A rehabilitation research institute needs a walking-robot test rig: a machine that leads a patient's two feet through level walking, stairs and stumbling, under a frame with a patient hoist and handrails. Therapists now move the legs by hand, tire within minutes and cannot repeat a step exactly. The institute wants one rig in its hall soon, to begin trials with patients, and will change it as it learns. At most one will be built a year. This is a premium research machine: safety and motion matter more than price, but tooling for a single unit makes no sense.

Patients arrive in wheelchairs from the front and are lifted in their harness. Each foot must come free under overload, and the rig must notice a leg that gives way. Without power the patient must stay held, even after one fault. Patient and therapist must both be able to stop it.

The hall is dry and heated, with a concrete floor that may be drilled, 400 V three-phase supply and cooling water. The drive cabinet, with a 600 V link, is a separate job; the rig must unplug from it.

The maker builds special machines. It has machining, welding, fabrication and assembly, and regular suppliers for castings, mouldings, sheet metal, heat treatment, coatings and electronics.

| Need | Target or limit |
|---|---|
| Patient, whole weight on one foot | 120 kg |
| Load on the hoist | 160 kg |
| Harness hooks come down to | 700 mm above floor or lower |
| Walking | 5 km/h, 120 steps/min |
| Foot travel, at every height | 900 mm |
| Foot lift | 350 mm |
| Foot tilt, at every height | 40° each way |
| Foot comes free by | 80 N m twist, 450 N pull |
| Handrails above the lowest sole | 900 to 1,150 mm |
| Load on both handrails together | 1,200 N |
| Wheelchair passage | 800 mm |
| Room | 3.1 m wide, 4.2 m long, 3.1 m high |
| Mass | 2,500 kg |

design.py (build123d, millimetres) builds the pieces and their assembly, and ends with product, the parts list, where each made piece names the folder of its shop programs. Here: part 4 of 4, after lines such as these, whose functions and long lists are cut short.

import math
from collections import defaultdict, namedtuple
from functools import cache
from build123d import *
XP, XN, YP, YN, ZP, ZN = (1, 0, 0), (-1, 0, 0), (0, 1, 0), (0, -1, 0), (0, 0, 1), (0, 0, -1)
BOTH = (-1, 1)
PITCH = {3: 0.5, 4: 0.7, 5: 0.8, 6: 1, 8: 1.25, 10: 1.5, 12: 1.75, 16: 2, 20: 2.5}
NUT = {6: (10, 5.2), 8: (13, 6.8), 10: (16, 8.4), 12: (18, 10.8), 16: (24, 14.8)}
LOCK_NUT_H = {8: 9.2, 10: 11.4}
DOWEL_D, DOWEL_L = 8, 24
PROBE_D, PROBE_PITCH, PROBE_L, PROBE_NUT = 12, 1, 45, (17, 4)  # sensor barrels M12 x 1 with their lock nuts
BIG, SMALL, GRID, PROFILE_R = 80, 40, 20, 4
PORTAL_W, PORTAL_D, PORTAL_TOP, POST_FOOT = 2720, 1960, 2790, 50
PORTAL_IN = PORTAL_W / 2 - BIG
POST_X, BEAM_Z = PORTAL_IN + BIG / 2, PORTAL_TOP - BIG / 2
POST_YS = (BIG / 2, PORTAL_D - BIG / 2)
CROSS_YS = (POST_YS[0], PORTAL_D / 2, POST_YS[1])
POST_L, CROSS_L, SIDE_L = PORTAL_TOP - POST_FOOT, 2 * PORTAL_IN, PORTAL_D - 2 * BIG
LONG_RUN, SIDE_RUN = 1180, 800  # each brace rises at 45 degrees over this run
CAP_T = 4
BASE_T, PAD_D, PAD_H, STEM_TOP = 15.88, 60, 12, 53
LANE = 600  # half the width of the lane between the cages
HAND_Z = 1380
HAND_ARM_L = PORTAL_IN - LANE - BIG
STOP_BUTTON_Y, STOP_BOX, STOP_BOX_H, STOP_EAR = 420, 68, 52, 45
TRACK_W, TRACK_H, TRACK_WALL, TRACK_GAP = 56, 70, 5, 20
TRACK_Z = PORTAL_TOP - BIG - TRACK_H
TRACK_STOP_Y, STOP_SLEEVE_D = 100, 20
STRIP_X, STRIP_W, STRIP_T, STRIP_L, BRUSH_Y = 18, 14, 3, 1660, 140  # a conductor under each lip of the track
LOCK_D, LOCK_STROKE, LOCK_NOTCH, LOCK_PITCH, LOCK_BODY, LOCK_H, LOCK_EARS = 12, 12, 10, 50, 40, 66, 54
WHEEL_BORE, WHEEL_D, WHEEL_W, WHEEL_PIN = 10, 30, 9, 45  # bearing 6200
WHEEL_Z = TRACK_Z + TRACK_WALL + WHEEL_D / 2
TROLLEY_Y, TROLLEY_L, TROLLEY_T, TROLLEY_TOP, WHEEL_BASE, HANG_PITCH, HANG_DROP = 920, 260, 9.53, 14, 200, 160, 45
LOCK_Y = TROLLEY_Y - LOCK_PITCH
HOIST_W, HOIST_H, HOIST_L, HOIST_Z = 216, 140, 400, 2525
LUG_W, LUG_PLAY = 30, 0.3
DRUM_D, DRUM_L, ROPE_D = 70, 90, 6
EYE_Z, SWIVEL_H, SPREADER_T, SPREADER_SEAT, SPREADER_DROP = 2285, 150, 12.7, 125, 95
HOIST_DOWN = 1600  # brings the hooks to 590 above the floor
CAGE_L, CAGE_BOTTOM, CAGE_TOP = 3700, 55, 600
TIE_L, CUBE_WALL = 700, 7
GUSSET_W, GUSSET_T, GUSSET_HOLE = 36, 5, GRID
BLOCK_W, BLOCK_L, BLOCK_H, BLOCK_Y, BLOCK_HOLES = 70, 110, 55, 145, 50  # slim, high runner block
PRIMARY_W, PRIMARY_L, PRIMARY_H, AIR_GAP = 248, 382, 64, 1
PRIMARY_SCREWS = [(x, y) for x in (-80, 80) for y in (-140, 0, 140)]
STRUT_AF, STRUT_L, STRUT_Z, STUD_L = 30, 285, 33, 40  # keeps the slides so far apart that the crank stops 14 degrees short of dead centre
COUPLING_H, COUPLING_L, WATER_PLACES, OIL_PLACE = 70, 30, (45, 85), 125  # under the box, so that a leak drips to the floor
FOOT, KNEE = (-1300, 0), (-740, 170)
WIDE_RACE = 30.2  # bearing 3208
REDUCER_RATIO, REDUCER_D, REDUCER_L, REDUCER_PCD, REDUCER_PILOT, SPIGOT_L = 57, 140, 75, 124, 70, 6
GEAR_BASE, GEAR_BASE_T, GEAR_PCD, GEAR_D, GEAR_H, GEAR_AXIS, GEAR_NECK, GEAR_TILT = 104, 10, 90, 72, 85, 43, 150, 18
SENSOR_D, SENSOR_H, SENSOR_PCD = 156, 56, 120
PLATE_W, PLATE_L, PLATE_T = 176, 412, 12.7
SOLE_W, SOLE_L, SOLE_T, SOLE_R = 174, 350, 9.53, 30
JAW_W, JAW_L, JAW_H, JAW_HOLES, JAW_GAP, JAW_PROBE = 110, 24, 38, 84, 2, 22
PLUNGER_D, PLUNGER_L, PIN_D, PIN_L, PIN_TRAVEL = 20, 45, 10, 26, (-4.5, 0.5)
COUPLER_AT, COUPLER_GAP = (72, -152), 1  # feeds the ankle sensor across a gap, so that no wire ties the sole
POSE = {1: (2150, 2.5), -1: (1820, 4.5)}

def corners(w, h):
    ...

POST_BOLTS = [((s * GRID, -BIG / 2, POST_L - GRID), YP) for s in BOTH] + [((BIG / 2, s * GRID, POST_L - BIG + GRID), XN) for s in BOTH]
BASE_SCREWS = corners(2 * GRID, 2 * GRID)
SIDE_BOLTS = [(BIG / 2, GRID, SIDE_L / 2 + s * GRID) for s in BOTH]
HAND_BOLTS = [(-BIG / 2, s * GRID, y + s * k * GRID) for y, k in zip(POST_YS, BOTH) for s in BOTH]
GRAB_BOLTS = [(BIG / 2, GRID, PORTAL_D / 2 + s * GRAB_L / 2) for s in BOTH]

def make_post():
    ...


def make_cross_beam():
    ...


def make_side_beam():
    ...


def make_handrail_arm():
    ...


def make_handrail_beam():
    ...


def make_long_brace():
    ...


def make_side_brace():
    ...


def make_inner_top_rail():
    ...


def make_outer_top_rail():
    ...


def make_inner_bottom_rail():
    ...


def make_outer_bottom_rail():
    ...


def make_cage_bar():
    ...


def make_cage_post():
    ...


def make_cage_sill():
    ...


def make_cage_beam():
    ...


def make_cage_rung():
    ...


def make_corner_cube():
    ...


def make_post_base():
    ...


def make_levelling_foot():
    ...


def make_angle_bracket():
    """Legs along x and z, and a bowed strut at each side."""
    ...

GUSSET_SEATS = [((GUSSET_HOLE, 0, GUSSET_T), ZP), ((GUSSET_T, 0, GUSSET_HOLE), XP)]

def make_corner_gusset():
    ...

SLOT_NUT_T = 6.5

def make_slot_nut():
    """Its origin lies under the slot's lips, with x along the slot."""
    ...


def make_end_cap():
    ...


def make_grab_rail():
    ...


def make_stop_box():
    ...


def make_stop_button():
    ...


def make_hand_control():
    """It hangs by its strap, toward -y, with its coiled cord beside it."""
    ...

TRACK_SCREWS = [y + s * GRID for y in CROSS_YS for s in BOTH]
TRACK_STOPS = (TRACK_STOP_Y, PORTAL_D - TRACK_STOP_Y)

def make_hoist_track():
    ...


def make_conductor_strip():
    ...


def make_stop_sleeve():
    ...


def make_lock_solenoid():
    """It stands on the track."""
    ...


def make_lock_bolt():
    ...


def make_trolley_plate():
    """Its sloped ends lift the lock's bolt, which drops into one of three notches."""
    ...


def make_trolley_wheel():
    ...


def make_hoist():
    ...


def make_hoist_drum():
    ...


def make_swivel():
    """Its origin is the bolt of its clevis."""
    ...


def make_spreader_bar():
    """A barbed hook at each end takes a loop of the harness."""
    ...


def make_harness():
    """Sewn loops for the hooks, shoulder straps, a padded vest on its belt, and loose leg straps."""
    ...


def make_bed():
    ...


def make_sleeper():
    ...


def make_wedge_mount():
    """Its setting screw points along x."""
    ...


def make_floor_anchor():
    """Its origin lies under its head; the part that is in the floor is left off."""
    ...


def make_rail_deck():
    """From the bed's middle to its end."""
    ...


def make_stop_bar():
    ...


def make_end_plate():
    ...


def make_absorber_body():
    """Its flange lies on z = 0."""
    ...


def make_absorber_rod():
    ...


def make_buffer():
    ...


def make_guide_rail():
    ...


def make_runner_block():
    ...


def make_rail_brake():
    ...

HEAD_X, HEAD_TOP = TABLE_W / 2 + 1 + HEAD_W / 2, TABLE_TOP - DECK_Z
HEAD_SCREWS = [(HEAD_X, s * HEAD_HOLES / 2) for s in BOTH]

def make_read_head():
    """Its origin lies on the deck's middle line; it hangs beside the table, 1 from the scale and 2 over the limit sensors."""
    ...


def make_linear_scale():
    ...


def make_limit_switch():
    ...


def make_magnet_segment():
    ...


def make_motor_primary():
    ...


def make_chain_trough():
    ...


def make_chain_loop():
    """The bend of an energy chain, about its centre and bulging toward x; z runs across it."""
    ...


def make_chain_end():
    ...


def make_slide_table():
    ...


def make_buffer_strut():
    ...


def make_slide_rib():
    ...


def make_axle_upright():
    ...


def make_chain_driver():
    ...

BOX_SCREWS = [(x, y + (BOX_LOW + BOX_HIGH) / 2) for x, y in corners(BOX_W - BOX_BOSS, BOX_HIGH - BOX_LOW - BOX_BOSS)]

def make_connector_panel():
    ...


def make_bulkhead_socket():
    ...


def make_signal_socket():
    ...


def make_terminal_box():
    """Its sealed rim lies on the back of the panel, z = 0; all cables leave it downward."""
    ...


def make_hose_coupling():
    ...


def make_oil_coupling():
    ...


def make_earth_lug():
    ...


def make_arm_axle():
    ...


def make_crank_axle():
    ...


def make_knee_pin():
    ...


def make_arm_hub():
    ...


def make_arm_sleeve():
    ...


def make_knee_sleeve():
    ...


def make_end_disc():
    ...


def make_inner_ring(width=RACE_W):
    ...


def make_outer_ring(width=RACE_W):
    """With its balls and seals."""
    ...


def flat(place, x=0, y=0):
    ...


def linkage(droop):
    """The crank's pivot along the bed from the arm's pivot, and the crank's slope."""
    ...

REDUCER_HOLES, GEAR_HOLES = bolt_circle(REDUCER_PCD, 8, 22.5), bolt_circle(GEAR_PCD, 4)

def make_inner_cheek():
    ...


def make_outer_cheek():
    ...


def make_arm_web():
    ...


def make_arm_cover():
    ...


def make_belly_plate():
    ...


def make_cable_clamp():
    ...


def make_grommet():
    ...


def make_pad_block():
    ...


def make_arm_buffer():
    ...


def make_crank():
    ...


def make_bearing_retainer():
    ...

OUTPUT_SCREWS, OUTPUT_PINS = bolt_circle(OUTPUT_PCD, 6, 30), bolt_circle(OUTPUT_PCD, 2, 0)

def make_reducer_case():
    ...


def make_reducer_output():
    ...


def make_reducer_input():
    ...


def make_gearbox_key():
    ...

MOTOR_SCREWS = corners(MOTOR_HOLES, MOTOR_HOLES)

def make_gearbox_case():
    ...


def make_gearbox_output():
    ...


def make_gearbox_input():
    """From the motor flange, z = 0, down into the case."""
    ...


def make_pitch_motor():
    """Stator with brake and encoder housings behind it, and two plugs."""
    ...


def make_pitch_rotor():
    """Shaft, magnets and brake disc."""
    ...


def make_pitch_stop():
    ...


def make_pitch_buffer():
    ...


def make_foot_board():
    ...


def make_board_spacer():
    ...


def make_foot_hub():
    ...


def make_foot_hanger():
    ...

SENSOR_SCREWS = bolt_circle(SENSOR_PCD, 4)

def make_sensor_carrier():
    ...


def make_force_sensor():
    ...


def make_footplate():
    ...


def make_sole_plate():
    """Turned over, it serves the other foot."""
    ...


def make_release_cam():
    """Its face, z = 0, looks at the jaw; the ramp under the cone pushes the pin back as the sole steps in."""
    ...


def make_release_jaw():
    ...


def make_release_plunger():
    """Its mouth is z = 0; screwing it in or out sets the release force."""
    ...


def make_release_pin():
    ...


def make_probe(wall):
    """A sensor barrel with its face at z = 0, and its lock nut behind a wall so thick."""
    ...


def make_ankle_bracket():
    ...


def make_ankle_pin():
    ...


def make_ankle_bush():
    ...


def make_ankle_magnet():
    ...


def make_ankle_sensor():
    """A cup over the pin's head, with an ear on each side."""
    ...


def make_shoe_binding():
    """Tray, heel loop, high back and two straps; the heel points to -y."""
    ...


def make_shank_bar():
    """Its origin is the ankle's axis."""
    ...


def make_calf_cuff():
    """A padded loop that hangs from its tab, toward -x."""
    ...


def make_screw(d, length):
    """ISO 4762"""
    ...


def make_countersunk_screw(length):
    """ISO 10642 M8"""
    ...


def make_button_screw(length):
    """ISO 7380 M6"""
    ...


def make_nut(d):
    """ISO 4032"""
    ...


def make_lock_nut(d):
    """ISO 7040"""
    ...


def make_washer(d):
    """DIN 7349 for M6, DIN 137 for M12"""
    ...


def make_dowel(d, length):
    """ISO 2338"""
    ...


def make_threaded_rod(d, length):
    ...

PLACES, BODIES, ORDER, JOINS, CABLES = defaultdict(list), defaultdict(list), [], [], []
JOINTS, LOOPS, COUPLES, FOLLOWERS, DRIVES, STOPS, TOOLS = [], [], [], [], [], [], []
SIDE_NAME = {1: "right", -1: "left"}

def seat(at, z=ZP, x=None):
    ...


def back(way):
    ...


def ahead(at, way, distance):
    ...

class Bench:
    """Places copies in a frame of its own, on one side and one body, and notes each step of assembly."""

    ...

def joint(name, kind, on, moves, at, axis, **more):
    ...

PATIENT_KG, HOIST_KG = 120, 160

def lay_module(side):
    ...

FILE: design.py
def lay_portal(cage_nuts):
    floor, posts, post_nuts, side_nuts, cross_nuts = Bench(), [], {}, {}, []
    for turn, (side, y) in enumerate(((1, POST_YS[0]), (1, POST_YS[1]), (-1, POST_YS[1]), (-1, POST_YS[0]))):
        group = floor.aside(Pos(side * POST_X, y) * Rot(Z=90 * turn))
        post_nuts[side, y] = group.member("Post", POST_L, Pos(0, 0, POST_FOOT))
        group.put("Post base", [Pos(0, 0, POST_FOOT - BASE_T)], ZN, 20)
        group.screw(8, 35, [(x, y, POST_FOOT - BASE_T) for x, y in BASE_SCREWS], ZN)
        group.put("Nut M16", [Pos(0, 0, POST_FOOT - BASE_T - NUT[16][1])], ZN, 40)
        group.put("Levelling foot", come=ZN, travel=70)
        floor.mount(group, (side, 0, 0))
        posts.append((floor.on(group.frame * Pos(0, 0, POST_FOOT)), group.steps[0]["put"][0]))
    halves = {side: floor.on(Pos(0, PORTAL_D / 2) * Rot(Z=90 - 90 * side) * Pos(0, -PORTAL_D / 2)) for side in BOTH}
    for side, half in halves.items():
        beam = half.aside(seat((POST_X, BIG, BEAM_Z), YP, XP))
        side_nuts[side] = beam.member("Side beam", SIDE_L)
        floor.mount(beam)
    for y in CROSS_YS:
        beam = floor.aside(seat((-PORTAL_IN, y, BEAM_Z), XP, YP))
        cross_nuts.append(beam.member("Cross beam", CROSS_L))
        floor.mount(beam)
    for post, name in posts:
        for at, way in POST_BOLTS:
            post.core_screw(90, [at], back(way))
        JOINS.append([*post.put("End cap", [Pos(0, 0, POST_L)], ZP, 20), name, "press"])
    for side, half in halves.items():
        bench = Bench(side)
        half.on(seat((POST_X, BIG, BEAM_Z), YP, XP)).core_screw(90, SIDE_BOLTS, XP)
        group, arm_nuts = half.aside(), {}
        beam = group.on(seat((LANE + BIG / 2, 0, HAND_Z), YP, XP))
        beam_nuts = beam.member("Handrail beam", PORTAL_D)
        group.put("Grab rail", [Pos(LANE, PORTAL_D / 2, HAND_Z - GRID)], XN, 20)
        beam.core_screw(90, GRAB_BOLTS, XP)
        for y in POST_YS:
            arm = group.aside(seat((LANE + BIG, y, HAND_Z), XP, YP))
            arm_nuts[round(arm.point(0, 0, 0)[1])] = arm.member("Handrail arm", HAND_ARM_L)
            group.mount(arm, XP, 20)
        beam.core_screw(90, HAND_BOLTS, XN)
        for z, out in ((0, ZN), (PORTAL_D, ZP)):
            JOINS.append([*beam.put("End cap", [seat((0, 0, z), out, XP)], out, 20), group.steps[0]["put"][0], "press"])
        half.mount(group, XN, 60)
        box = bench.on(Pos(LANE + GRID, STOP_BUTTON_Y, HAND_Z + BIG / 2))
        box.step([box.copy("Stop box"), box.copy("Stop button", Pos(0, 0, STOP_BOX_H))])
        for s in BOTH:
            box.fasten(beam_nuts, (0, s * STOP_EAR, GUSSET_T), ZP, YP, GUSSET_T, 16)
        under = PORTAL_TOP - BIG
        for y, inward, cross in zip(POST_YS, (YP, YN), cross_nuts[::2]):
            post = post_nuts[side, y]
            bench.bracket((PORTAL_IN, y, under), XN, ZN, cross, post)
            bench.bracket(ahead((POST_X, y, under), inward, BIG / 2), inward, ZN, side_nuts[side], post)
            bench.bracket(ahead((PORTAL_IN, y, BEAM_Z), inward, BIG / 2), XN, inward, cross, side_nuts[side])
            for up in (ZP, ZN):
                bench.bracket(ahead((PORTAL_IN, y, HAND_Z), up, BIG / 2), XN, up, arm_nuts[y], post)
            bench.brace("Long brace", LONG_RUN, ahead((PORTAL_IN, y, under - LONG_RUN), inward, -GRID), XN, back(inward), post, cross)
            bench.brace("Side brace", SIDE_RUN, ahead((POST_X + GRID, y, under - SIDE_RUN), inward, BIG / 2), inward, XP, post, side_nuts[side])
            tie = bench.on(seat(ahead((PORTAL_IN, y, CAGE_TOP - SMALL), inward, GRID), ZN, XN))
            past_post = [ahead((0, 0, 0), inward, BIG), [side * 200, 0, 0]]
            tie.put("Corner gusset", path=[[0, 0, -10], *past_post])
            for nuts, (spot, up), along in zip((cage_nuts[side], post), GUSSET_SEATS, (YP, ZP)):
                tie.fasten(nuts, spot, up, along, GUSSET_T, 16, path=[ahead((0, 0, 0), tie.way(up), 50), *past_post])
        bench.bracket((PORTAL_IN, CROSS_YS[1] - BIG / 2, BEAM_Z), XN, YN, cross_nuts[1], side_nuts[side])
    hanger = floor.on(seat((-POST_X - GRID, 0, HAND_Z), YN, XP))
    hanger.put("Hand control", travel=30)
    hanger.fasten(post_nuts[-1, POST_YS[0]], (0, 0, GUSSET_T), ZP, YP, GUSSET_T, 16)
    return cross_nuts

def lay_hoist(cross_nuts):
    floor = Bench()
    track, = floor.put("Hoist track", [seat((0, 0, TRACK_Z), YP, XN)], ZN, 40)
    for k, y in enumerate(TRACK_SCREWS):
        floor.fasten(cross_nuts[k // 2], (0, y, TRACK_Z + TRACK_H - TRACK_WALL), ZN, XP, TRACK_WALL, 16)
    JOINS.extend([strip, track, "glue"] for strip in floor.put("Conductor strip", [Pos(s * STRIP_X, PORTAL_D - STRIP_L / 2, TRACK_Z - STRIP_T) for s in BOTH], ZN, 20))
    trolley = floor.aside(seat((0, TROLLEY_Y, WHEEL_Z), XP, YP), "trolley")
    plate, = trolley.put("Trolley plate")
    pins = trolley.put("Wheel pin", [Pos(s * WHEEL_BASE / 2, 0, -WHEEL_PIN / 2) for s in BOTH], ZP, 60)
    JOINS.extend([pin, plate, "press"] for pin in pins)
    for out in (ZP, ZN):
        wheels = trolley.put("Trolley wheel", [seat(ahead((s * WHEEL_BASE / 2, 0, 0), out, WHEEL_PIN / 2 - WHEEL_W), out) for s in BOTH], out, 30)
        JOINS.extend([wheel, pin, "press"] for wheel, pin in zip(wheels, pins))  # by their inner rings; the outer rings roll
    floor.mount(trolley, YN, TROLLEY_Y + TROLLEY_L)
    sleeves = [floor.put("Stop sleeve", [seat((0, y, WHEEL_Z), XP)], (0, s, 0), TRACK_STOP_Y + 30)[0] for y, s in zip(TRACK_STOPS, BOTH)]
    floor.screw(8, 70, [(TRACK_W / 2, y, WHEEL_Z) for y in TRACK_STOPS], XP)
    floor.put("Lock nut M8", [seat((-TRACK_W / 2, y, WHEEL_Z), XN) for y in TRACK_STOPS], XN, 20)
    lock = floor.on(Pos(0, LOCK_Y, TRACK_Z + TRACK_H))
    coil, bolt = lock.step([lock.copy("Lock solenoid"), lock.on(body="trolley lock").copy("Lock bolt")], ZP, 70)
    lock.screw(4, 12, [(0, s * LOCK_EARS / 2, GUSSET_T) for s in BOTH], travel=LOCK_H + 20)
    hoist = floor.on(Pos(0, TROLLEY_Y, 0), "trolley")
    case, drum = hoist.step([hoist.copy("Hoist", Pos(0, 0, HOIST_Z)), hoist.on(body="drum").copy("Hoist drum", seat((-DRUM_D / 2, 0, HOIST_Z), YP))], ZN, 60)
    hoist.screw(10, 45, [(LUG_W / 2, s * HANG_PITCH / 2, WHEEL_Z - HANG_DROP) for s in BOTH], XP)
    hoist.put("Lock nut M10", [seat((-LUG_W / 2, s * HANG_PITCH / 2, WHEEL_Z - HANG_DROP), XN) for s in BOTH], XN, 20)
    hook = hoist.on(Pos(0, 0, EYE_Z), "hook")
    spreader = hook.on(body="spreader")
    hook.put("Swivel", come=ZN)
    bar, = spreader.put("Spreader bar", [seat((0, 0, 0), YN, XP)], ZN, 60)
    hook.screw(10, 45, [(0, -LUG_W / 2, 0)], YN)
    hook.put("Lock nut M10", [seat((0, LUG_W / 2, 0), YP)], YP, 20)
    JOINS.append([*spreader.put("Harness", [Pos(0, 0, -SPREADER_DROP)], in_place="threaded"), bar, "rests"])  # one soft loop after the other, over its hook
    ends = [y - TROLLEY_Y - s * (TROLLEY_L + STOP_SLEEVE_D) / 2 for y, s in zip(TRACK_STOPS, BOTH)]
    joint("trolley lock", "slide", "frame", "trolley lock", lock.point(0, 0, 0), ZP, range=[0, LOCK_STROKE])
    DRIVES.append({"joint": "trolley lock", "by": [coil, bolt], "rated": 15, "peak": 30, "speed": 200})
    joint("trolley", "slide", "frame", "trolley", [0, TROLLEY_Y, WHEEL_Z], YP, range=ends, holds_by=[bolt, plate], after={"trolley lock": LOCK_STROKE})
    STOPS.extend({"joint": "trolley", "at": end, "between": [plate, sleeve]} for end, sleeve in zip(ends, sleeves))
    per_degree = math.pi * DRUM_D / 360
    joint("drum", "hinge", "trolley", "drum", [-DRUM_D / 2, TROLLEY_Y, HOIST_Z], YP, range=[0, round(HOIST_DOWN / per_degree)])
    joint("hoist", "cord", "trolley", "hook", [0, TROLLEY_Y, HOIST_Z - HOIST_H / 2], ZN, range=[0, HOIST_DOWN])
    joint("spreader", "hinge", "hook", "spreader", [0, TROLLEY_Y, EYE_Z], YP, slack=True)  # it also turns with the swivel
    TOOLS.append({"on": bar, "at": [0, TROLLEY_Y, EYE_Z - SPREADER_DROP], "payload_kg": HOIST_KG})
    COUPLES.append({"follows": "hoist", "drive": "drum", "ratio": per_degree, "drum": drum})
    DRIVES.append({"joint": "drum", "by": [case, drum], "rated": 85, "peak": 130, "speed": 110, "brake": True})  # 250 kg at 67 mm/s
    CABLES.append({"d": ROPE_D, "finish": "steel", "through": [["drum", [-DRUM_D / 2, TROLLEY_Y, HOIST_Z + DRUM_D / 2], XP], ["trolley", [0, TROLLEY_Y, HOIST_Z], ZN],
                                                      ["trolley", [0, TROLLEY_Y, HOIST_Z - HOIST_H / 2], ZN], ["hook", [0, TROLLEY_Y, EYE_Z + SWIVEL_H], ZN]]})


def filled(steps):
    return [{**step, "steps": filled(step["steps"])} if "group" in step else step for step in steps if step.get("put", True)]


def lay_out():
    lay_hoist(lay_portal({side: lay_module(side) for side in (1, -1)}))


def copies(name, piece):
    return [place * piece for place in PLACES[name]]


if __name__ == "__main__":
    lay_out()
    assembly = Compound(children=[
        *copies("Bed", make_bed()),  # Bed
        *copies("Sleeper", make_sleeper()),  # Sleeper
        *copies("Wedge mount", make_wedge_mount()),  # Wedge mount
        *copies("Floor anchor", make_floor_anchor()),  # Floor anchor
        *copies("Levelling foot", make_levelling_foot()),  # Levelling foot
        *copies("Limit switch", make_limit_switch()),  # Limit switch
        *copies("Earth lug", make_earth_lug()),  # Earth lug
        *copies("Rail deck", make_rail_deck()),  # Rail deck
        *copies("Guide rail", make_guide_rail()),  # Guide rail
        *copies("Magnet segment", make_magnet_segment()),  # Magnet segment
        *copies("Linear scale", make_linear_scale()),  # Linear scale
        *copies("Chain trough", make_chain_trough()),  # Chain trough
        *copies("Outer bottom rail", make_outer_bottom_rail()),  # Outer bottom rail
        *copies("Inner bottom rail", make_inner_bottom_rail()),  # Inner bottom rail
        *copies("Corner cube", make_corner_cube()),  # Corner cube
        *copies("Cage sill", make_cage_sill()),  # Cage sill
        *copies("Cage post", make_cage_post()),  # Cage post
        *copies("Connector panel", make_connector_panel()),  # Connector panel
        *copies("Bulkhead socket", make_bulkhead_socket()),  # Bulkhead socket
        *copies("Signal socket", make_signal_socket()),  # Signal socket
        *copies("Terminal box", make_terminal_box()),  # Terminal box
        *copies("Hose coupling", make_hose_coupling()),  # Hose coupling
        *copies("Oil coupling", make_oil_coupling()),  # Oil coupling
        *copies("Slot nut", make_slot_nut()),  # Slot nut
        *copies("Runner block", make_runner_block()),  # Runner block
        *copies("Rail brake", make_rail_brake()),  # Rail brake
        *copies("Slide table", make_slide_table()),  # Slide table
        *copies("Slide rib", make_slide_rib()),  # Slide rib
        *copies("Motor primary", make_motor_primary()),  # Motor primary
        *copies("Axle upright", make_axle_upright()),  # Axle upright
        *copies("Crank axle", make_crank_axle()),  # Crank axle
        *copies("Chain driver", make_chain_driver()),  # Chain driver
        *copies("Read head", make_read_head()),  # Read head
        *copies("Arm axle", make_arm_axle()),  # Arm axle
        *copies("Stud", make_threaded_rod(12, STUD_L)),  # Stud
        *copies("Buffer strut", make_buffer_strut()),  # Buffer strut
        *copies("Buffer", make_buffer()),  # Buffer
        *copies("Stop bar", make_stop_bar()),  # Stop bar
        *copies("End plate", make_end_plate()),  # End plate
        *copies("Absorber body", make_absorber_body()),  # Absorber body
        *copies("Absorber rod", make_absorber_rod()),  # Absorber rod
        *copies("Chain loop", make_chain_loop()),  # Chain loop
        *copies("Chain end", make_chain_end()),  # Chain end
        *copies("Outer cheek", make_outer_cheek()),  # Outer cheek
        *copies("Grommet", make_grommet()),  # Grommet
        *copies("Arm hub", make_arm_hub()),  # Arm hub
        *copies("Bearing outer ring", make_outer_ring()),  # Bearing outer ring
        *copies("Bearing inner ring", make_inner_ring()),  # Bearing inner ring
        *copies("Arm sleeve", make_arm_sleeve()),  # Arm sleeve
        *copies("Arm web", make_arm_web()),  # Arm web
        *copies("Pad block", make_pad_block()),  # Pad block
        *copies("Arm buffer", make_arm_buffer()),  # Arm buffer
        *copies("Reducer case", make_reducer_case()),  # Reducer case
        *copies("Reducer output", make_reducer_output()),  # Reducer output
        *copies("Reducer input", make_reducer_input()),  # Reducer input
        *copies("Pitch stop", make_pitch_stop()),  # Pitch stop
        *copies("Pitch buffer", make_pitch_buffer()),  # Pitch buffer
        *copies("Gearbox case", make_gearbox_case()),  # Gearbox case
        *copies("Gearbox output", make_gearbox_output()),  # Gearbox output
        *copies("Gearbox input", make_gearbox_input()),  # Gearbox input
        *copies("Pitch motor", make_pitch_motor()),  # Pitch motor
        *copies("Pitch rotor", make_pitch_rotor()),  # Pitch rotor
        *copies("Gearbox key", make_gearbox_key()),  # Gearbox key
        *copies("Knee pin", make_knee_pin()),  # Knee pin
        *copies("End disc", make_end_disc()),  # End disc
        *copies("Crank", make_crank()),  # Crank
        *copies("Crank bearing outer ring", make_outer_ring(WIDE_RACE)),  # Crank bearing outer ring
        *copies("Crank bearing inner ring", make_inner_ring(WIDE_RACE)),  # Crank bearing inner ring
        *copies("Bearing retainer", make_bearing_retainer()),  # Bearing retainer
        *copies("Knee sleeve", make_knee_sleeve()),  # Knee sleeve
        *copies("Inner cheek", make_inner_cheek()),  # Inner cheek
        *copies("Foot hub", make_foot_hub()),  # Foot hub
        *copies("Board spacer", make_board_spacer()),  # Board spacer
        *copies("Foot board", make_foot_board()),  # Foot board
        *copies("Cable clamp", make_cable_clamp()),  # Cable clamp
        *copies("Arm cover", make_arm_cover()),  # Arm cover
        *copies("Belly plate", make_belly_plate()),  # Belly plate
        *copies("Foot hanger", make_foot_hanger()),  # Foot hanger
        *copies("Dowel", make_dowel(DOWEL_D, DOWEL_L)),  # Dowel
        *copies("Shank bar", make_shank_bar()),  # Shank bar
        *copies("Calf cuff", make_calf_cuff()),  # Calf cuff
        *copies("Sensor carrier", make_sensor_carrier()),  # Sensor carrier
        *copies("Force sensor", make_force_sensor()),  # Force sensor
        *copies("Footplate", make_footplate()),  # Footplate
        *copies("Sole plate", make_sole_plate()),  # Sole plate
        *copies("Release jaw", make_release_jaw()),  # Release jaw
        *copies("Release cam", make_release_cam()),  # Release cam
        *copies("Release plunger", make_release_plunger()),  # Release plunger
        *copies("Release pin", make_release_pin()),  # Release pin
        *copies("Release sensor", make_probe(JAW_L)),  # Release sensor
        *copies("Coupler base", make_probe(PLATE_T - COUPLER_GAP / 2)),  # Coupler base
        *copies("Coupler remote", make_probe(SOLE_T - COUPLER_GAP / 2)),  # Coupler remote
        *copies("Ankle bracket", make_ankle_bracket()),  # Ankle bracket
        *copies("Ankle bush", make_ankle_bush()),  # Ankle bush
        *copies("Ankle pin", make_ankle_pin()),  # Ankle pin
        *copies("Ankle magnet", make_ankle_magnet()),  # Ankle magnet
        *copies("Ankle sensor", make_ankle_sensor()),  # Ankle sensor
        *copies("Shoe binding", make_shoe_binding()),  # Shoe binding
        *copies("Outer top rail", make_outer_top_rail()),  # Outer top rail
        *copies("Cage rung", make_cage_rung()),  # Cage rung
        *copies("Cage bar", make_cage_bar()),  # Cage bar
        *copies("Inner top rail", make_inner_top_rail()),  # Inner top rail
        *copies("Tie rod", make_threaded_rod(6, TIE_L)),  # Tie rod
        *copies("Cage beam", make_cage_beam()),  # Cage beam
        *copies("Corner gusset", make_corner_gusset()),  # Corner gusset
        *copies("Post", make_post()),  # Post
        *copies("Post base", make_post_base()),  # Post base
        *copies("Side beam", make_side_beam()),  # Side beam
        *copies("Cross beam", make_cross_beam()),  # Cross beam
        *copies("End cap", make_end_cap()),  # End cap
        *copies("Handrail beam", make_handrail_beam()),  # Handrail beam
        *copies("Grab rail", make_grab_rail()),  # Grab rail
        *copies("Handrail arm", make_handrail_arm()),  # Handrail arm
        *copies("Stop box", make_stop_box()),  # Stop box
        *copies("Stop button", make_stop_button()),  # Stop button
        *copies("Angle bracket", make_angle_bracket()),  # Angle bracket
        *copies("Long brace", make_long_brace()),  # Long brace
        *copies("Side brace", make_side_brace()),  # Side brace
        *copies("Hand control", make_hand_control()),  # Hand control
        *copies("Hoist track", make_hoist_track()),  # Hoist track
        *copies("Conductor strip", make_conductor_strip()),  # Conductor strip
        *copies("Stop sleeve", make_stop_sleeve()),  # Stop sleeve
        *copies("Lock solenoid", make_lock_solenoid()),  # Lock solenoid
        *copies("Lock bolt", make_lock_bolt()),  # Lock bolt
        *copies("Trolley plate", make_trolley_plate()),  # Trolley plate
        *copies("Wheel pin", make_dowel(WHEEL_BORE, WHEEL_PIN)),  # Wheel pin
        *copies("Trolley wheel", make_trolley_wheel()),  # Trolley wheel
        *copies("Lock nut M8", make_lock_nut(8)),  # Lock nut M8
        *copies("Hoist", make_hoist()),  # Hoist
        *copies("Hoist drum", make_hoist_drum()),  # Hoist drum
        *copies("Lock nut M10", make_lock_nut(10)),  # Lock nut M10
        *copies("Swivel", make_swivel()),  # Swivel
        *copies("Spreader bar", make_spreader_bar()),  # Spreader bar
        *copies("Harness", make_harness()),  # Harness
        *copies("Countersunk screw M8x25", make_countersunk_screw(25)),  # Countersunk screw M8x25
        *copies("Countersunk screw M8x45", make_countersunk_screw(45)),  # Countersunk screw M8x45
        *copies("Countersunk screw M8x50", make_countersunk_screw(50)),  # Countersunk screw M8x50
        *copies("Countersunk screw M8x90", make_countersunk_screw(90)),  # Countersunk screw M8x90
        *copies("Button screw", make_button_screw(16)),  # Button screw
        *copies("Nut M6", make_nut(6)),  # Nut M6
        *copies("Nut M12", make_nut(12)),  # Nut M12
        *copies("Nut M16", make_nut(16)),  # Nut M16
        *copies("Screw M3x20", make_screw(3, 20)),  # Screw M3x20
        *copies("Screw M4x12", make_screw(4, 12)),  # Screw M4x12
        *copies("Screw M5x12", make_screw(5, 12)),  # Screw M5x12
        *copies("Screw M5x25", make_screw(5, 25)),  # Screw M5x25
        *copies("Screw M6x8", make_screw(6, 8)),  # Screw M6x8
        *copies("Screw M6x12", make_screw(6, 12)),  # Screw M6x12
        *copies("Screw M6x16", make_screw(6, 16)),  # Screw M6x16
        *copies("Screw M6x20", make_screw(6, 20)),  # Screw M6x20
        *copies("Screw M6x25", make_screw(6, 25)),  # Screw M6x25
        *copies("Screw M6x30", make_screw(6, 30)),  # Screw M6x30
        *copies("Screw M6x50", make_screw(6, 50)),  # Screw M6x50
        *copies("Screw M8x16", make_screw(8, 16)),  # Screw M8x16
        *copies("Screw M8x18", make_screw(8, 18)),  # Screw M8x18
        *copies("Screw M8x20", make_screw(8, 20)),  # Screw M8x20
        *copies("Screw M8x30", make_screw(8, 30)),  # Screw M8x30
        *copies("Screw M8x35", make_screw(8, 35)),  # Screw M8x35
        *copies("Screw M8x55", make_screw(8, 55)),  # Screw M8x55
        *copies("Screw M8x65", make_screw(8, 65)),  # Screw M8x65
        *copies("Screw M8x70", make_screw(8, 70)),  # Screw M8x70
        *copies("Screw M10x40", make_screw(10, 40)),  # Screw M10x40
        *copies("Screw M10x45", make_screw(10, 45)),  # Screw M10x45
        *copies("Screw M10x70", make_screw(10, 70)),  # Screw M10x70
        *copies("Screw M12x30", make_screw(12, 30)),  # Screw M12x30
        *copies("Screw M12x65", make_screw(12, 65)),  # Screw M12x65
        *copies("Screw M12x130", make_screw(12, 130)),  # Screw M12x130
        *copies("Washer M6", make_washer(6)),  # Washer M6
        *copies("Wave washer", make_washer(12)),  # Wave washer
    ])

    def made(name, material, finish, **more):
        return {name: {"folder": name.lower().replace(" ", "_"), "material": material, "finish": finish, **more}}

    def bought(name, what, material, finish, grams, threads=(), **more):
        return {name: {"bought": what, "material": material, "finish": finish, "grams": grams, **({"threads": list(threads)} if threads else {}), **more}}

    def thread(d, at, way, depth, male=False, pitch=0):
        return {"male": male, "d": d, "pitch": pitch or PITCH[d], "from": at, "to": ahead(at, way, depth)}

    EXTRUDED, ALU, STEEL, SHAFT = "aluminium 6063-T6", "aluminium 6061-T6", "mild steel S235", "steel C45"
    GREY, BLACK = "#868686 paint", "#1c1c1c plastic"
    PROFILES = ("Post", "Cross beam", "Side beam", "Handrail arm", "Handrail beam", "Long brace", "Side brace", "Hoist track", "Inner top rail", "Outer top rail", "Inner bottom rail",
                "Outer bottom rail", "Cage bar", "Cage post", "Cage sill", "Cage beam", "Cage rung")
    MACHINED = ("Corner cube", "Stop bar", "End plate", "Slide table", "Slide rib", "Axle upright", "Chain driver", "Arm hub", "Arm web", "Crank", "Foot hanger",
                "Sensor carrier", "Footplate", "Sole plate", "Buffer strut", "Pad block", "Pitch stop", "Release jaw", "Ankle bracket", "Shank bar")
    REDUCER_NAME, GEARBOX_NAME = "cycloidal reducer 140 mm with output bearing, ratio 57, 270 N m, 670 N m peak", "bevel gearbox, ratio 1, 25 N m"
    MOTOR_NAME = "servo motor 400 V 5 N m 2.5 kW with 7 N m holding brake and multiturn encoder"
    HOIST_NAME, BUTTON_NAME = "patient hoist 250 kg, 24 V gear motor with brake, load limiter, end switches and brushes", "emergency stop button 24 V in its box, 2 NC"
    ABSORBER_NAME, PLUNGER_NAME = "hydraulic shock absorber 45 x 75 with flange and return spring, 1300 J", "spring plunger M20 with thread lock, round pin 10, 150 to 190 N"
    LOCK_NAME, PROBE_THREAD = "solenoid bolt 24 V, shut by its spring, with position switch", [thread(PROBE_D, (0, 0, 0), ZN, PROBE_L, True, PROBE_PITCH)]
    LINEAR_NAME = "synchronous linear motor 600 V 35 A, 3900 N, water cooled, with magnet track"
    pieces = [
        *[made(name, EXTRUDED, "aluminium") for name in PROFILES],
        *[made(name, ALU, "aluminium") for name in MACHINED],
        *[made(name, ALU, GREY) for name in ("Inner cheek", "Outer cheek")],
        *[made(name, SHAFT, "steel") for name in ("Arm axle", "Crank axle", "Knee pin", "Arm sleeve", "Knee sleeve", "End disc")],
        made("Grab rail", "aluminium 6061-T4", "aluminium"),  # bent and used in this temper
        made("Release cam", SHAFT, "blackened steel"),
        *[made(name, STEEL, "zinc steel") for name in ("Trolley plate", "Bearing retainer", "Connector panel")],
        *[made(name, "stainless steel 304", "stainless steel") for name in ("Spreader bar", "Ankle pin")],
        made("Foot hub", ALU, "#2a2a2a paint"),
        made("Bed", STEEL, "#9a9a9a paint", inside="#484848 paint"),
        made("Sleeper", STEEL, "#9a9a9a paint"),
        made("Rail deck", STEEL, "steel"),
        made("Post base", STEEL, "blackened steel"),
        made("Chain trough", "steel DC01", "#484848 paint"),
        *[made(name, "aluminium 5052-H32", GREY) for name in ("Arm cover", "Belly plate")],
        made("Foot board", "FR4", "green plastic"),
        bought("Angle bracket", "profile angle bracket 80 x 80, slot 8", "aluminium A380", "black paint", 330),
        bought("Corner gusset", "profile angle bracket 40 x 40, slot 8", "aluminium A380", "aluminium", 45),
        bought("Slot nut", "slot nut 8, M8", "steel", "zinc steel", 11, [thread(8, (0, 0, 0), ZN, SLOT_NUT_T)]),
        bought("End cap", "profile end cap 80 x 80 with four ribbed pegs", "PA6-GF30", BLACK, 35),
        bought("Levelling foot", "levelling foot M16, 60 mm", "steel", "blackened steel", 260, [thread(16, (0, 0, STEM_TOP), ZN, 33, True)]),
        bought("Wedge mount", "levelling wedge 105 x 55, bolt-through, 33 to 45 high", "cast iron", "black paint", 1200),
        bought("Floor anchor", "concrete screw 12 x 150 with flanged hexagon head", "steel", "zinc steel", 80),
        bought("Hand control", "hand control 24 V with strap and coiled cord", "ABS", "#bebebe plastic", 260),
        bought("Conductor strip", "copper conductor rail 24 V 25 A in a self-adhesive insulating holder", "copper", BLACK, 260),
        bought("Stop sleeve", "rubber sleeve 20 x 8 x 45", "rubber", "black rubber", 14),
        bought("Lock solenoid", LOCK_NAME, "steel", "zinc steel", 520),
        bought("Lock bolt", LOCK_NAME, "steel", "steel", 80),
        bought("Stop box", BUTTON_NAME, "PC", "#c8c8c8 plastic", 170),
        bought("Stop button", BUTTON_NAME, "PA6", "#7a1414 plastic", 40),
        bought("Trolley wheel", "track roller 6200-2RS, 10 x 30 x 9", "steel", "steel", 32),
        bought("Hoist", HOIST_NAME, "ABS", "#bebebe plastic", 11000),
        bought("Hoist drum", HOIST_NAME, "steel", "steel", 1500),
        bought("Swivel", "swivel with clevis, 250 kg", "steel", "blackened steel", 900),
        bought("Harness", "gait training harness, 160 kg", "fabric", "black fabric", 1800),
        bought("Buffer", "rubber buffer 40 x 100, M8", "rubber", "black rubber", 150, [thread(8, (0, 0, 0), ZN, 9, True)]),
        bought("Arm buffer", "cellular polyurethane buffer 48 x 50, M10, 150 J", "rubber", "black rubber", 75, [thread(10, (0, 0, 0), ZN, 16, True)]),
        bought("Pitch buffer", "polyurethane buffer 25 x 20, M6", "rubber", "black rubber", 16, [thread(6, (0, 0, 0), ZN, 12, True)]),
        bought("Absorber body", ABSORBER_NAME, "steel", "blackened steel", 1700),
        bought("Absorber rod", ABSORBER_NAME, "steel", "steel", 330),
        bought("Guide rail", "ball guide rail size 35, 3060 long", "steel", "steel", 19300),
        bought("Runner block", "ball runner block size 35, slim and high", "steel", "steel", 1550, [thread(8, (x, y, BLOCK_H), ZN, 13) for x, y in corners(BLOCK_HOLES, BLOCK_HOLES)]),
        bought("Rail brake", "spring-applied rail brake size 35, 4 kN, released by oil at 130 bar", "steel", "blackened steel", 2500, [thread(8, (x, y, BLOCK_H), ZN, 13) for x, y in corners(BLOCK_HOLES, BLOCK_HOLES)]),
        bought("Read head", "absolute linear encoder read head 5 V, with holder", "aluminium", "black paint", 380, [thread(6, (x, y, HEAD_TOP), ZN, 15) for x, y in HEAD_SCREWS]),
        bought("Linear scale", "absolute scale tape, self-adhesive", "stainless steel", "blackened steel", 330),
        bought("Limit switch", "inductive limit sensor 24 V", "PBT-GF30", BLACK, 40),
        bought("Magnet segment", LINEAR_NAME, "steel", "blackened steel", 7600),
        bought("Motor primary", LINEAR_NAME, "steel", "black paint", 33500, [thread(8, (x, y, PRIMARY_H), ZN, 14) for x, y in PRIMARY_SCREWS]),
        bought("Chain loop", "energy chain 115 x 38, R175, 30 links", "PA6-GF30", BLACK, 3600),  # the mass is the whole chain's
        bought("Chain end", "end bracket with strain relief for energy chain 115 x 38", "PA6-GF30", BLACK, 110),
        bought("Bulkhead socket", "power inlet socket, modular 48 B, 690 V 100 A a contact, with earth, keyed", "aluminium A380", GREY, 850),
        bought("Signal socket", "signal socket 16 B, 108 contacts, 24 V, keyed", "aluminium A380", GREY, 210),
        bought("Terminal box", "terminal box 260 x 200 x 115, IP65, with gasket and 14 cable glands", "PC", "#8a8a8a plastic", 1300, [thread(6, (x, y, 0), ZN, 16) for x, y in BOX_SCREWS]),
        bought("Hose coupling", "self-sealing bulkhead quick coupling M16 for water, 10 bar", "stainless steel", "stainless steel", 110, [thread(16, (0, 0, 0), ZN, COUPLING_L, True)]),
        bought("Oil coupling", "flat-face bulkhead quick coupling M12 for oil, 250 bar", "steel", "zinc steel", 60, [thread(12, (0, 0, 0), ZN, COUPLING_L, True)]),
        bought("Earth lug", "crimp ring terminal M6 for the earth wire", "copper", "steel", 4),
        bought("Grommet", "grommet for a 50 mm hole", "rubber", "black rubber", 18),
        bought("Cable clamp", "strain relief clamp for four cables", "PA6", BLACK, 8),
        *[bought(f"Bearing {ring} ring", "ball bearing 6208-2RS", "steel", "steel", grams) for ring, grams in (("inner", 110), ("outer", 260))],
        *[bought(f"Crank bearing {ring} ring", "double-row ball bearing 3208-2RS", "steel", "steel", grams) for ring, grams in (("inner", 180), ("outer", 410))],
        bought("Reducer case", REDUCER_NAME, "steel", "#404040 paint", 3700, [thread(8, (x, y, 0), ZP, 18) for x, y in REDUCER_HOLES]),
        bought("Reducer output", REDUCER_NAME, "steel", "blackened steel", 2200, [thread(10, (x, y, REDUCER_L), ZN, 19) for x, y in OUTPUT_SCREWS]),
        bought("Reducer input", REDUCER_NAME, "steel", "steel", 500),
        bought("Gearbox case", GEARBOX_NAME, "aluminium", "#404040 paint", 1400, [thread(6, (GEAR_NECK, y, GEAR_AXIS + z), XN, 16) for y, z in MOTOR_SCREWS]),
        bought("Gearbox output", GEARBOX_NAME, "steel", "steel", 700),
        bought("Gearbox input", GEARBOX_NAME, "steel", "steel", 600),
        bought("Pitch motor", MOTOR_NAME, "aluminium", "black paint", 4300),
        bought("Pitch rotor", MOTOR_NAME, "steel", "steel", 1800),
        bought("Gearbox key", "parallel key DIN 6885 A 6 x 6 x 25", "steel", "steel", 7),
        bought("Board spacer", "spacer 6 x 3.2 x 8", "PA6", "white plastic", 0.2),
        bought("Force sensor", "six-axis force and torque sensor 6 kN, 400 N m, 12 V", "aluminium", "aluminium", 2700, [thread(8, (x, y, z), way, 18) for x, y in SENSOR_SCREWS for z, way in ((0, ZP), (SENSOR_H, ZN))]),
        bought("Release plunger", PLUNGER_NAME, "steel", "blackened steel", 70, [thread(PLUNGER_D, (0, 0, 0), ZN, PLUNGER_L, True)]),
        bought("Release pin", PLUNGER_NAME, "steel", "steel", 15),
        bought("Release sensor", "inductive safety sensor M12 x 1, 24 V, two outputs", "brass", "black paint", 30, PROBE_THREAD),
        *[bought(f"Coupler {half}", f"inductive coupler M12 x 1, 24 V, two signals, {half}", "brass", "black paint", 30, PROBE_THREAD) for half in ("base", "remote")],
        bought("Ankle sensor", "touchless Hall angle sensor 12 V, two channels", "PBT-GF30", BLACK, 20),
        bought("Ankle bush", "flanged plain bearing 12 x 14 x 10, PTFE on bronze", "phosphor bronze", "bronze", 5),
        bought("Shoe binding", "strap binding with high back, 4 x 4 pattern", "PA6-GF30", BLACK, 800),
        bought("Calf cuff", "padded calf cuff", "fabric", "black fabric", 120),
        {name: {"bought": "ISO4762 " + name.split()[1]} for name in PLACES if name.startswith("Screw ")},
        {name: {"bought": "ISO10642 " + name.split()[2]} for name in PLACES if name.startswith("Countersunk screw ")},
        {name: {"bought": "ISO4032 " + name.split()[1]} for name in PLACES if name.startswith("Nut ")},
        {f"Lock nut M{d}": {"bought": f"ISO7040 M{d}"} for d in LOCK_NUT_H},
        {"Stud": {"bought": f"ROD M12x{STUD_L}"}},
        bought("Washer M6", "heavy washer DIN 7349 M6", "steel", "zinc steel", 4.6),
        {"Wave washer": {"bought": "DIN137 M12"}, "Ankle magnet": {"bought": "MAGNET 6x3"}, "Button screw": {"bought": "ISO7380 M6x16"}, "Dowel": {"bought": f"ISO2338 {DOWEL_D}x{DOWEL_L}"}},
        {"Wheel pin": {"bought": f"ISO2338 {WHEEL_BORE}x{WHEEL_PIN}"}, "Tie rod": {"bought": f"ROD M6x{TIE_L}"}},
    ]

    def pose(side, stride, droop, pitch, lean):
        """Joint values that bring the foot so far along the bed, with the arm at that droop, the plate at that pitch and the shank at that lean."""
        name, drawn = SIDE_NAME[side], POSE[side][1]
        slide = stride - POSE[side][0] - flat(Rot(Z=droop), *FOOT)[0]
        return {f"{name} arm slide": round(slide), f"{name} crank slide": round(slide + linkage(droop)[0] - linkage(drawn)[0]), f"{name} pitch": round(pitch - droop + drawn), f"{name} ankle": lean - pitch}

    # Heel strike, mid stance, toe off and swing; the feet are half a cycle apart
    GAIT = [(1450, 3, 15, 18), (1000, 4, 0, -6), (550, 1, -35, -20), (1000, -9, -5, -10)]
    WALK = [{**pose(1, *GAIT[k % 4]), **pose(-1, *GAIT[(k + 2) % 4])} for k in range(1, 5)]
    # The plates draw back; the harness goes to the entrance, comes down to a seated patient, and is locked over the plates again
    FETCH = [{"trolley lock": LOCK_STROKE, **pose(1, *GAIT[1]), **pose(-1, *GAIT[1])}, {"trolley": -600}, {"drum": 1640}, {"drum": 0}, {"trolley": 0}, {"trolley lock": 0}]

    product = {
        "name": "HapticWalker gait robot",
        "yearly": 1,
        "pieces": {name: piece for some in pieces for name, piece in some.items()},
        "bodies": dict(BODIES),
        "joins": JOINS,
        "joints": JOINTS,
        "loops": LOOPS,
        "couples": COUPLES,
        "followers": FOLLOWERS,
        "stops": STOPS,
        "drives": DRIVES,
        "tools": TOOLS,
        "stands": False,  # both beds are anchored: the patient's load acts far inside them
        "mounted": [f"{piece}-{k + 1}" for piece in ("Wedge mount", "Floor anchor") for k in range(len(PLACES[piece]))],
        "carries": [{"on": ["Spreader bar-1"], "newtons": 1600}, {"on": ["Grab rail-1", "Grab rail-2"], "newtons": 1200}, {"on": ["Sole plate-1"], "newtons": 1200}],
        # The control cabinet is left out: each module's cables end at its power socket and its smaller signal socket,
        # whose plugs cannot be exchanged, and its hoses at the couplings below them, of one size for water and another for oil.
        # 600 V link, 420 A peak, from the cabinet's fused 400 V infeed and two main contactors in series:
        #   4 linear motors, each on a driver of 35 A, 100 A peak; 16 mm cable (4 x 6 mm2, with earth and thermistor pair) and two water hoses through its slide's chain
        #   2 pitch motors, each on a driver of 5.5 A, 9 A peak; 10 mm cable (4 x 1.5 mm2, with earth and a brake pair) through the rear chain and the arm's port
        # 24 V, 30 A, from the cabinet's supply:
        #   2 motor brakes of 0.7 A on their drivers' safe brake outputs
        #   2 monitored valves of 1 A in the cabinet, one on each stop channel; either vents the 8 rail brakes' 6 mm oil hoses when off
        #   4 limit sensors of 10 mA on the drivers' limit inputs, 4 mm cable
        #   2 foot boards of 0.3 A, 8 mm cable with CAN, both stop channels and both ankle signals
        #   from each foot board: 2 release sensors in cascade, 40 mA, and the ankle's coupler, 100 mA; 5 mm cables
        #   hoist, 15 A: from a reversing driver behind two stop contactors, by a 10 mm cable (2 x 4 mm2) to the track's two conductor strips;
        #   its brake falls without current, and its load limiter ends a lift at 1900 N
        #   trolley lock of 1 A with its switch, and the hand control that works hoist and lock, on the safety controller; 8 mm cables
        # 12 V, 0.3 A, from each foot board's regulator: its force sensor, 60 mA, on CAN, 6 mm cable; 12 V from the coupler: the ankle sensor, 20 mA, 4 mm cable
        # 5 V, 0.3 A, from each driver's encoder input: 4 read heads (6 mm cable) and 2 motor encoders (8 mm cable)
        # Stop, 24 V, on two pulse-tested channels of the safety controller: 2 stop buttons (8 mm cable), 4 release sensors, and each ankle
        #   beyond 20 degrees forward or 35 back. It cuts the hoist at once; the other drivers ramp down at 3.5 g, in 0.12 s at most, and hold
        #   until the brakes have gripped, and only then do the main contactors open. The slides are enabled only with the trolley locked.
        # Earth: from each power socket to its panel's two lugs, and on to bed, arm and foot hanger; cage and portal are bare metal, screwed to the panels
        "cables": CABLES,
        "order": filled(ORDER),
        "show": [*[{"move": move, "seconds": 0.4} for move in FETCH], *[{"move": move, "seconds": 0.8} for move in WALK]],
        "spec": {"size": [PORTAL_W, CAGE_L, PORTAL_TOP + CAP_T], "volts": 600, "grams": 2000000},
    }
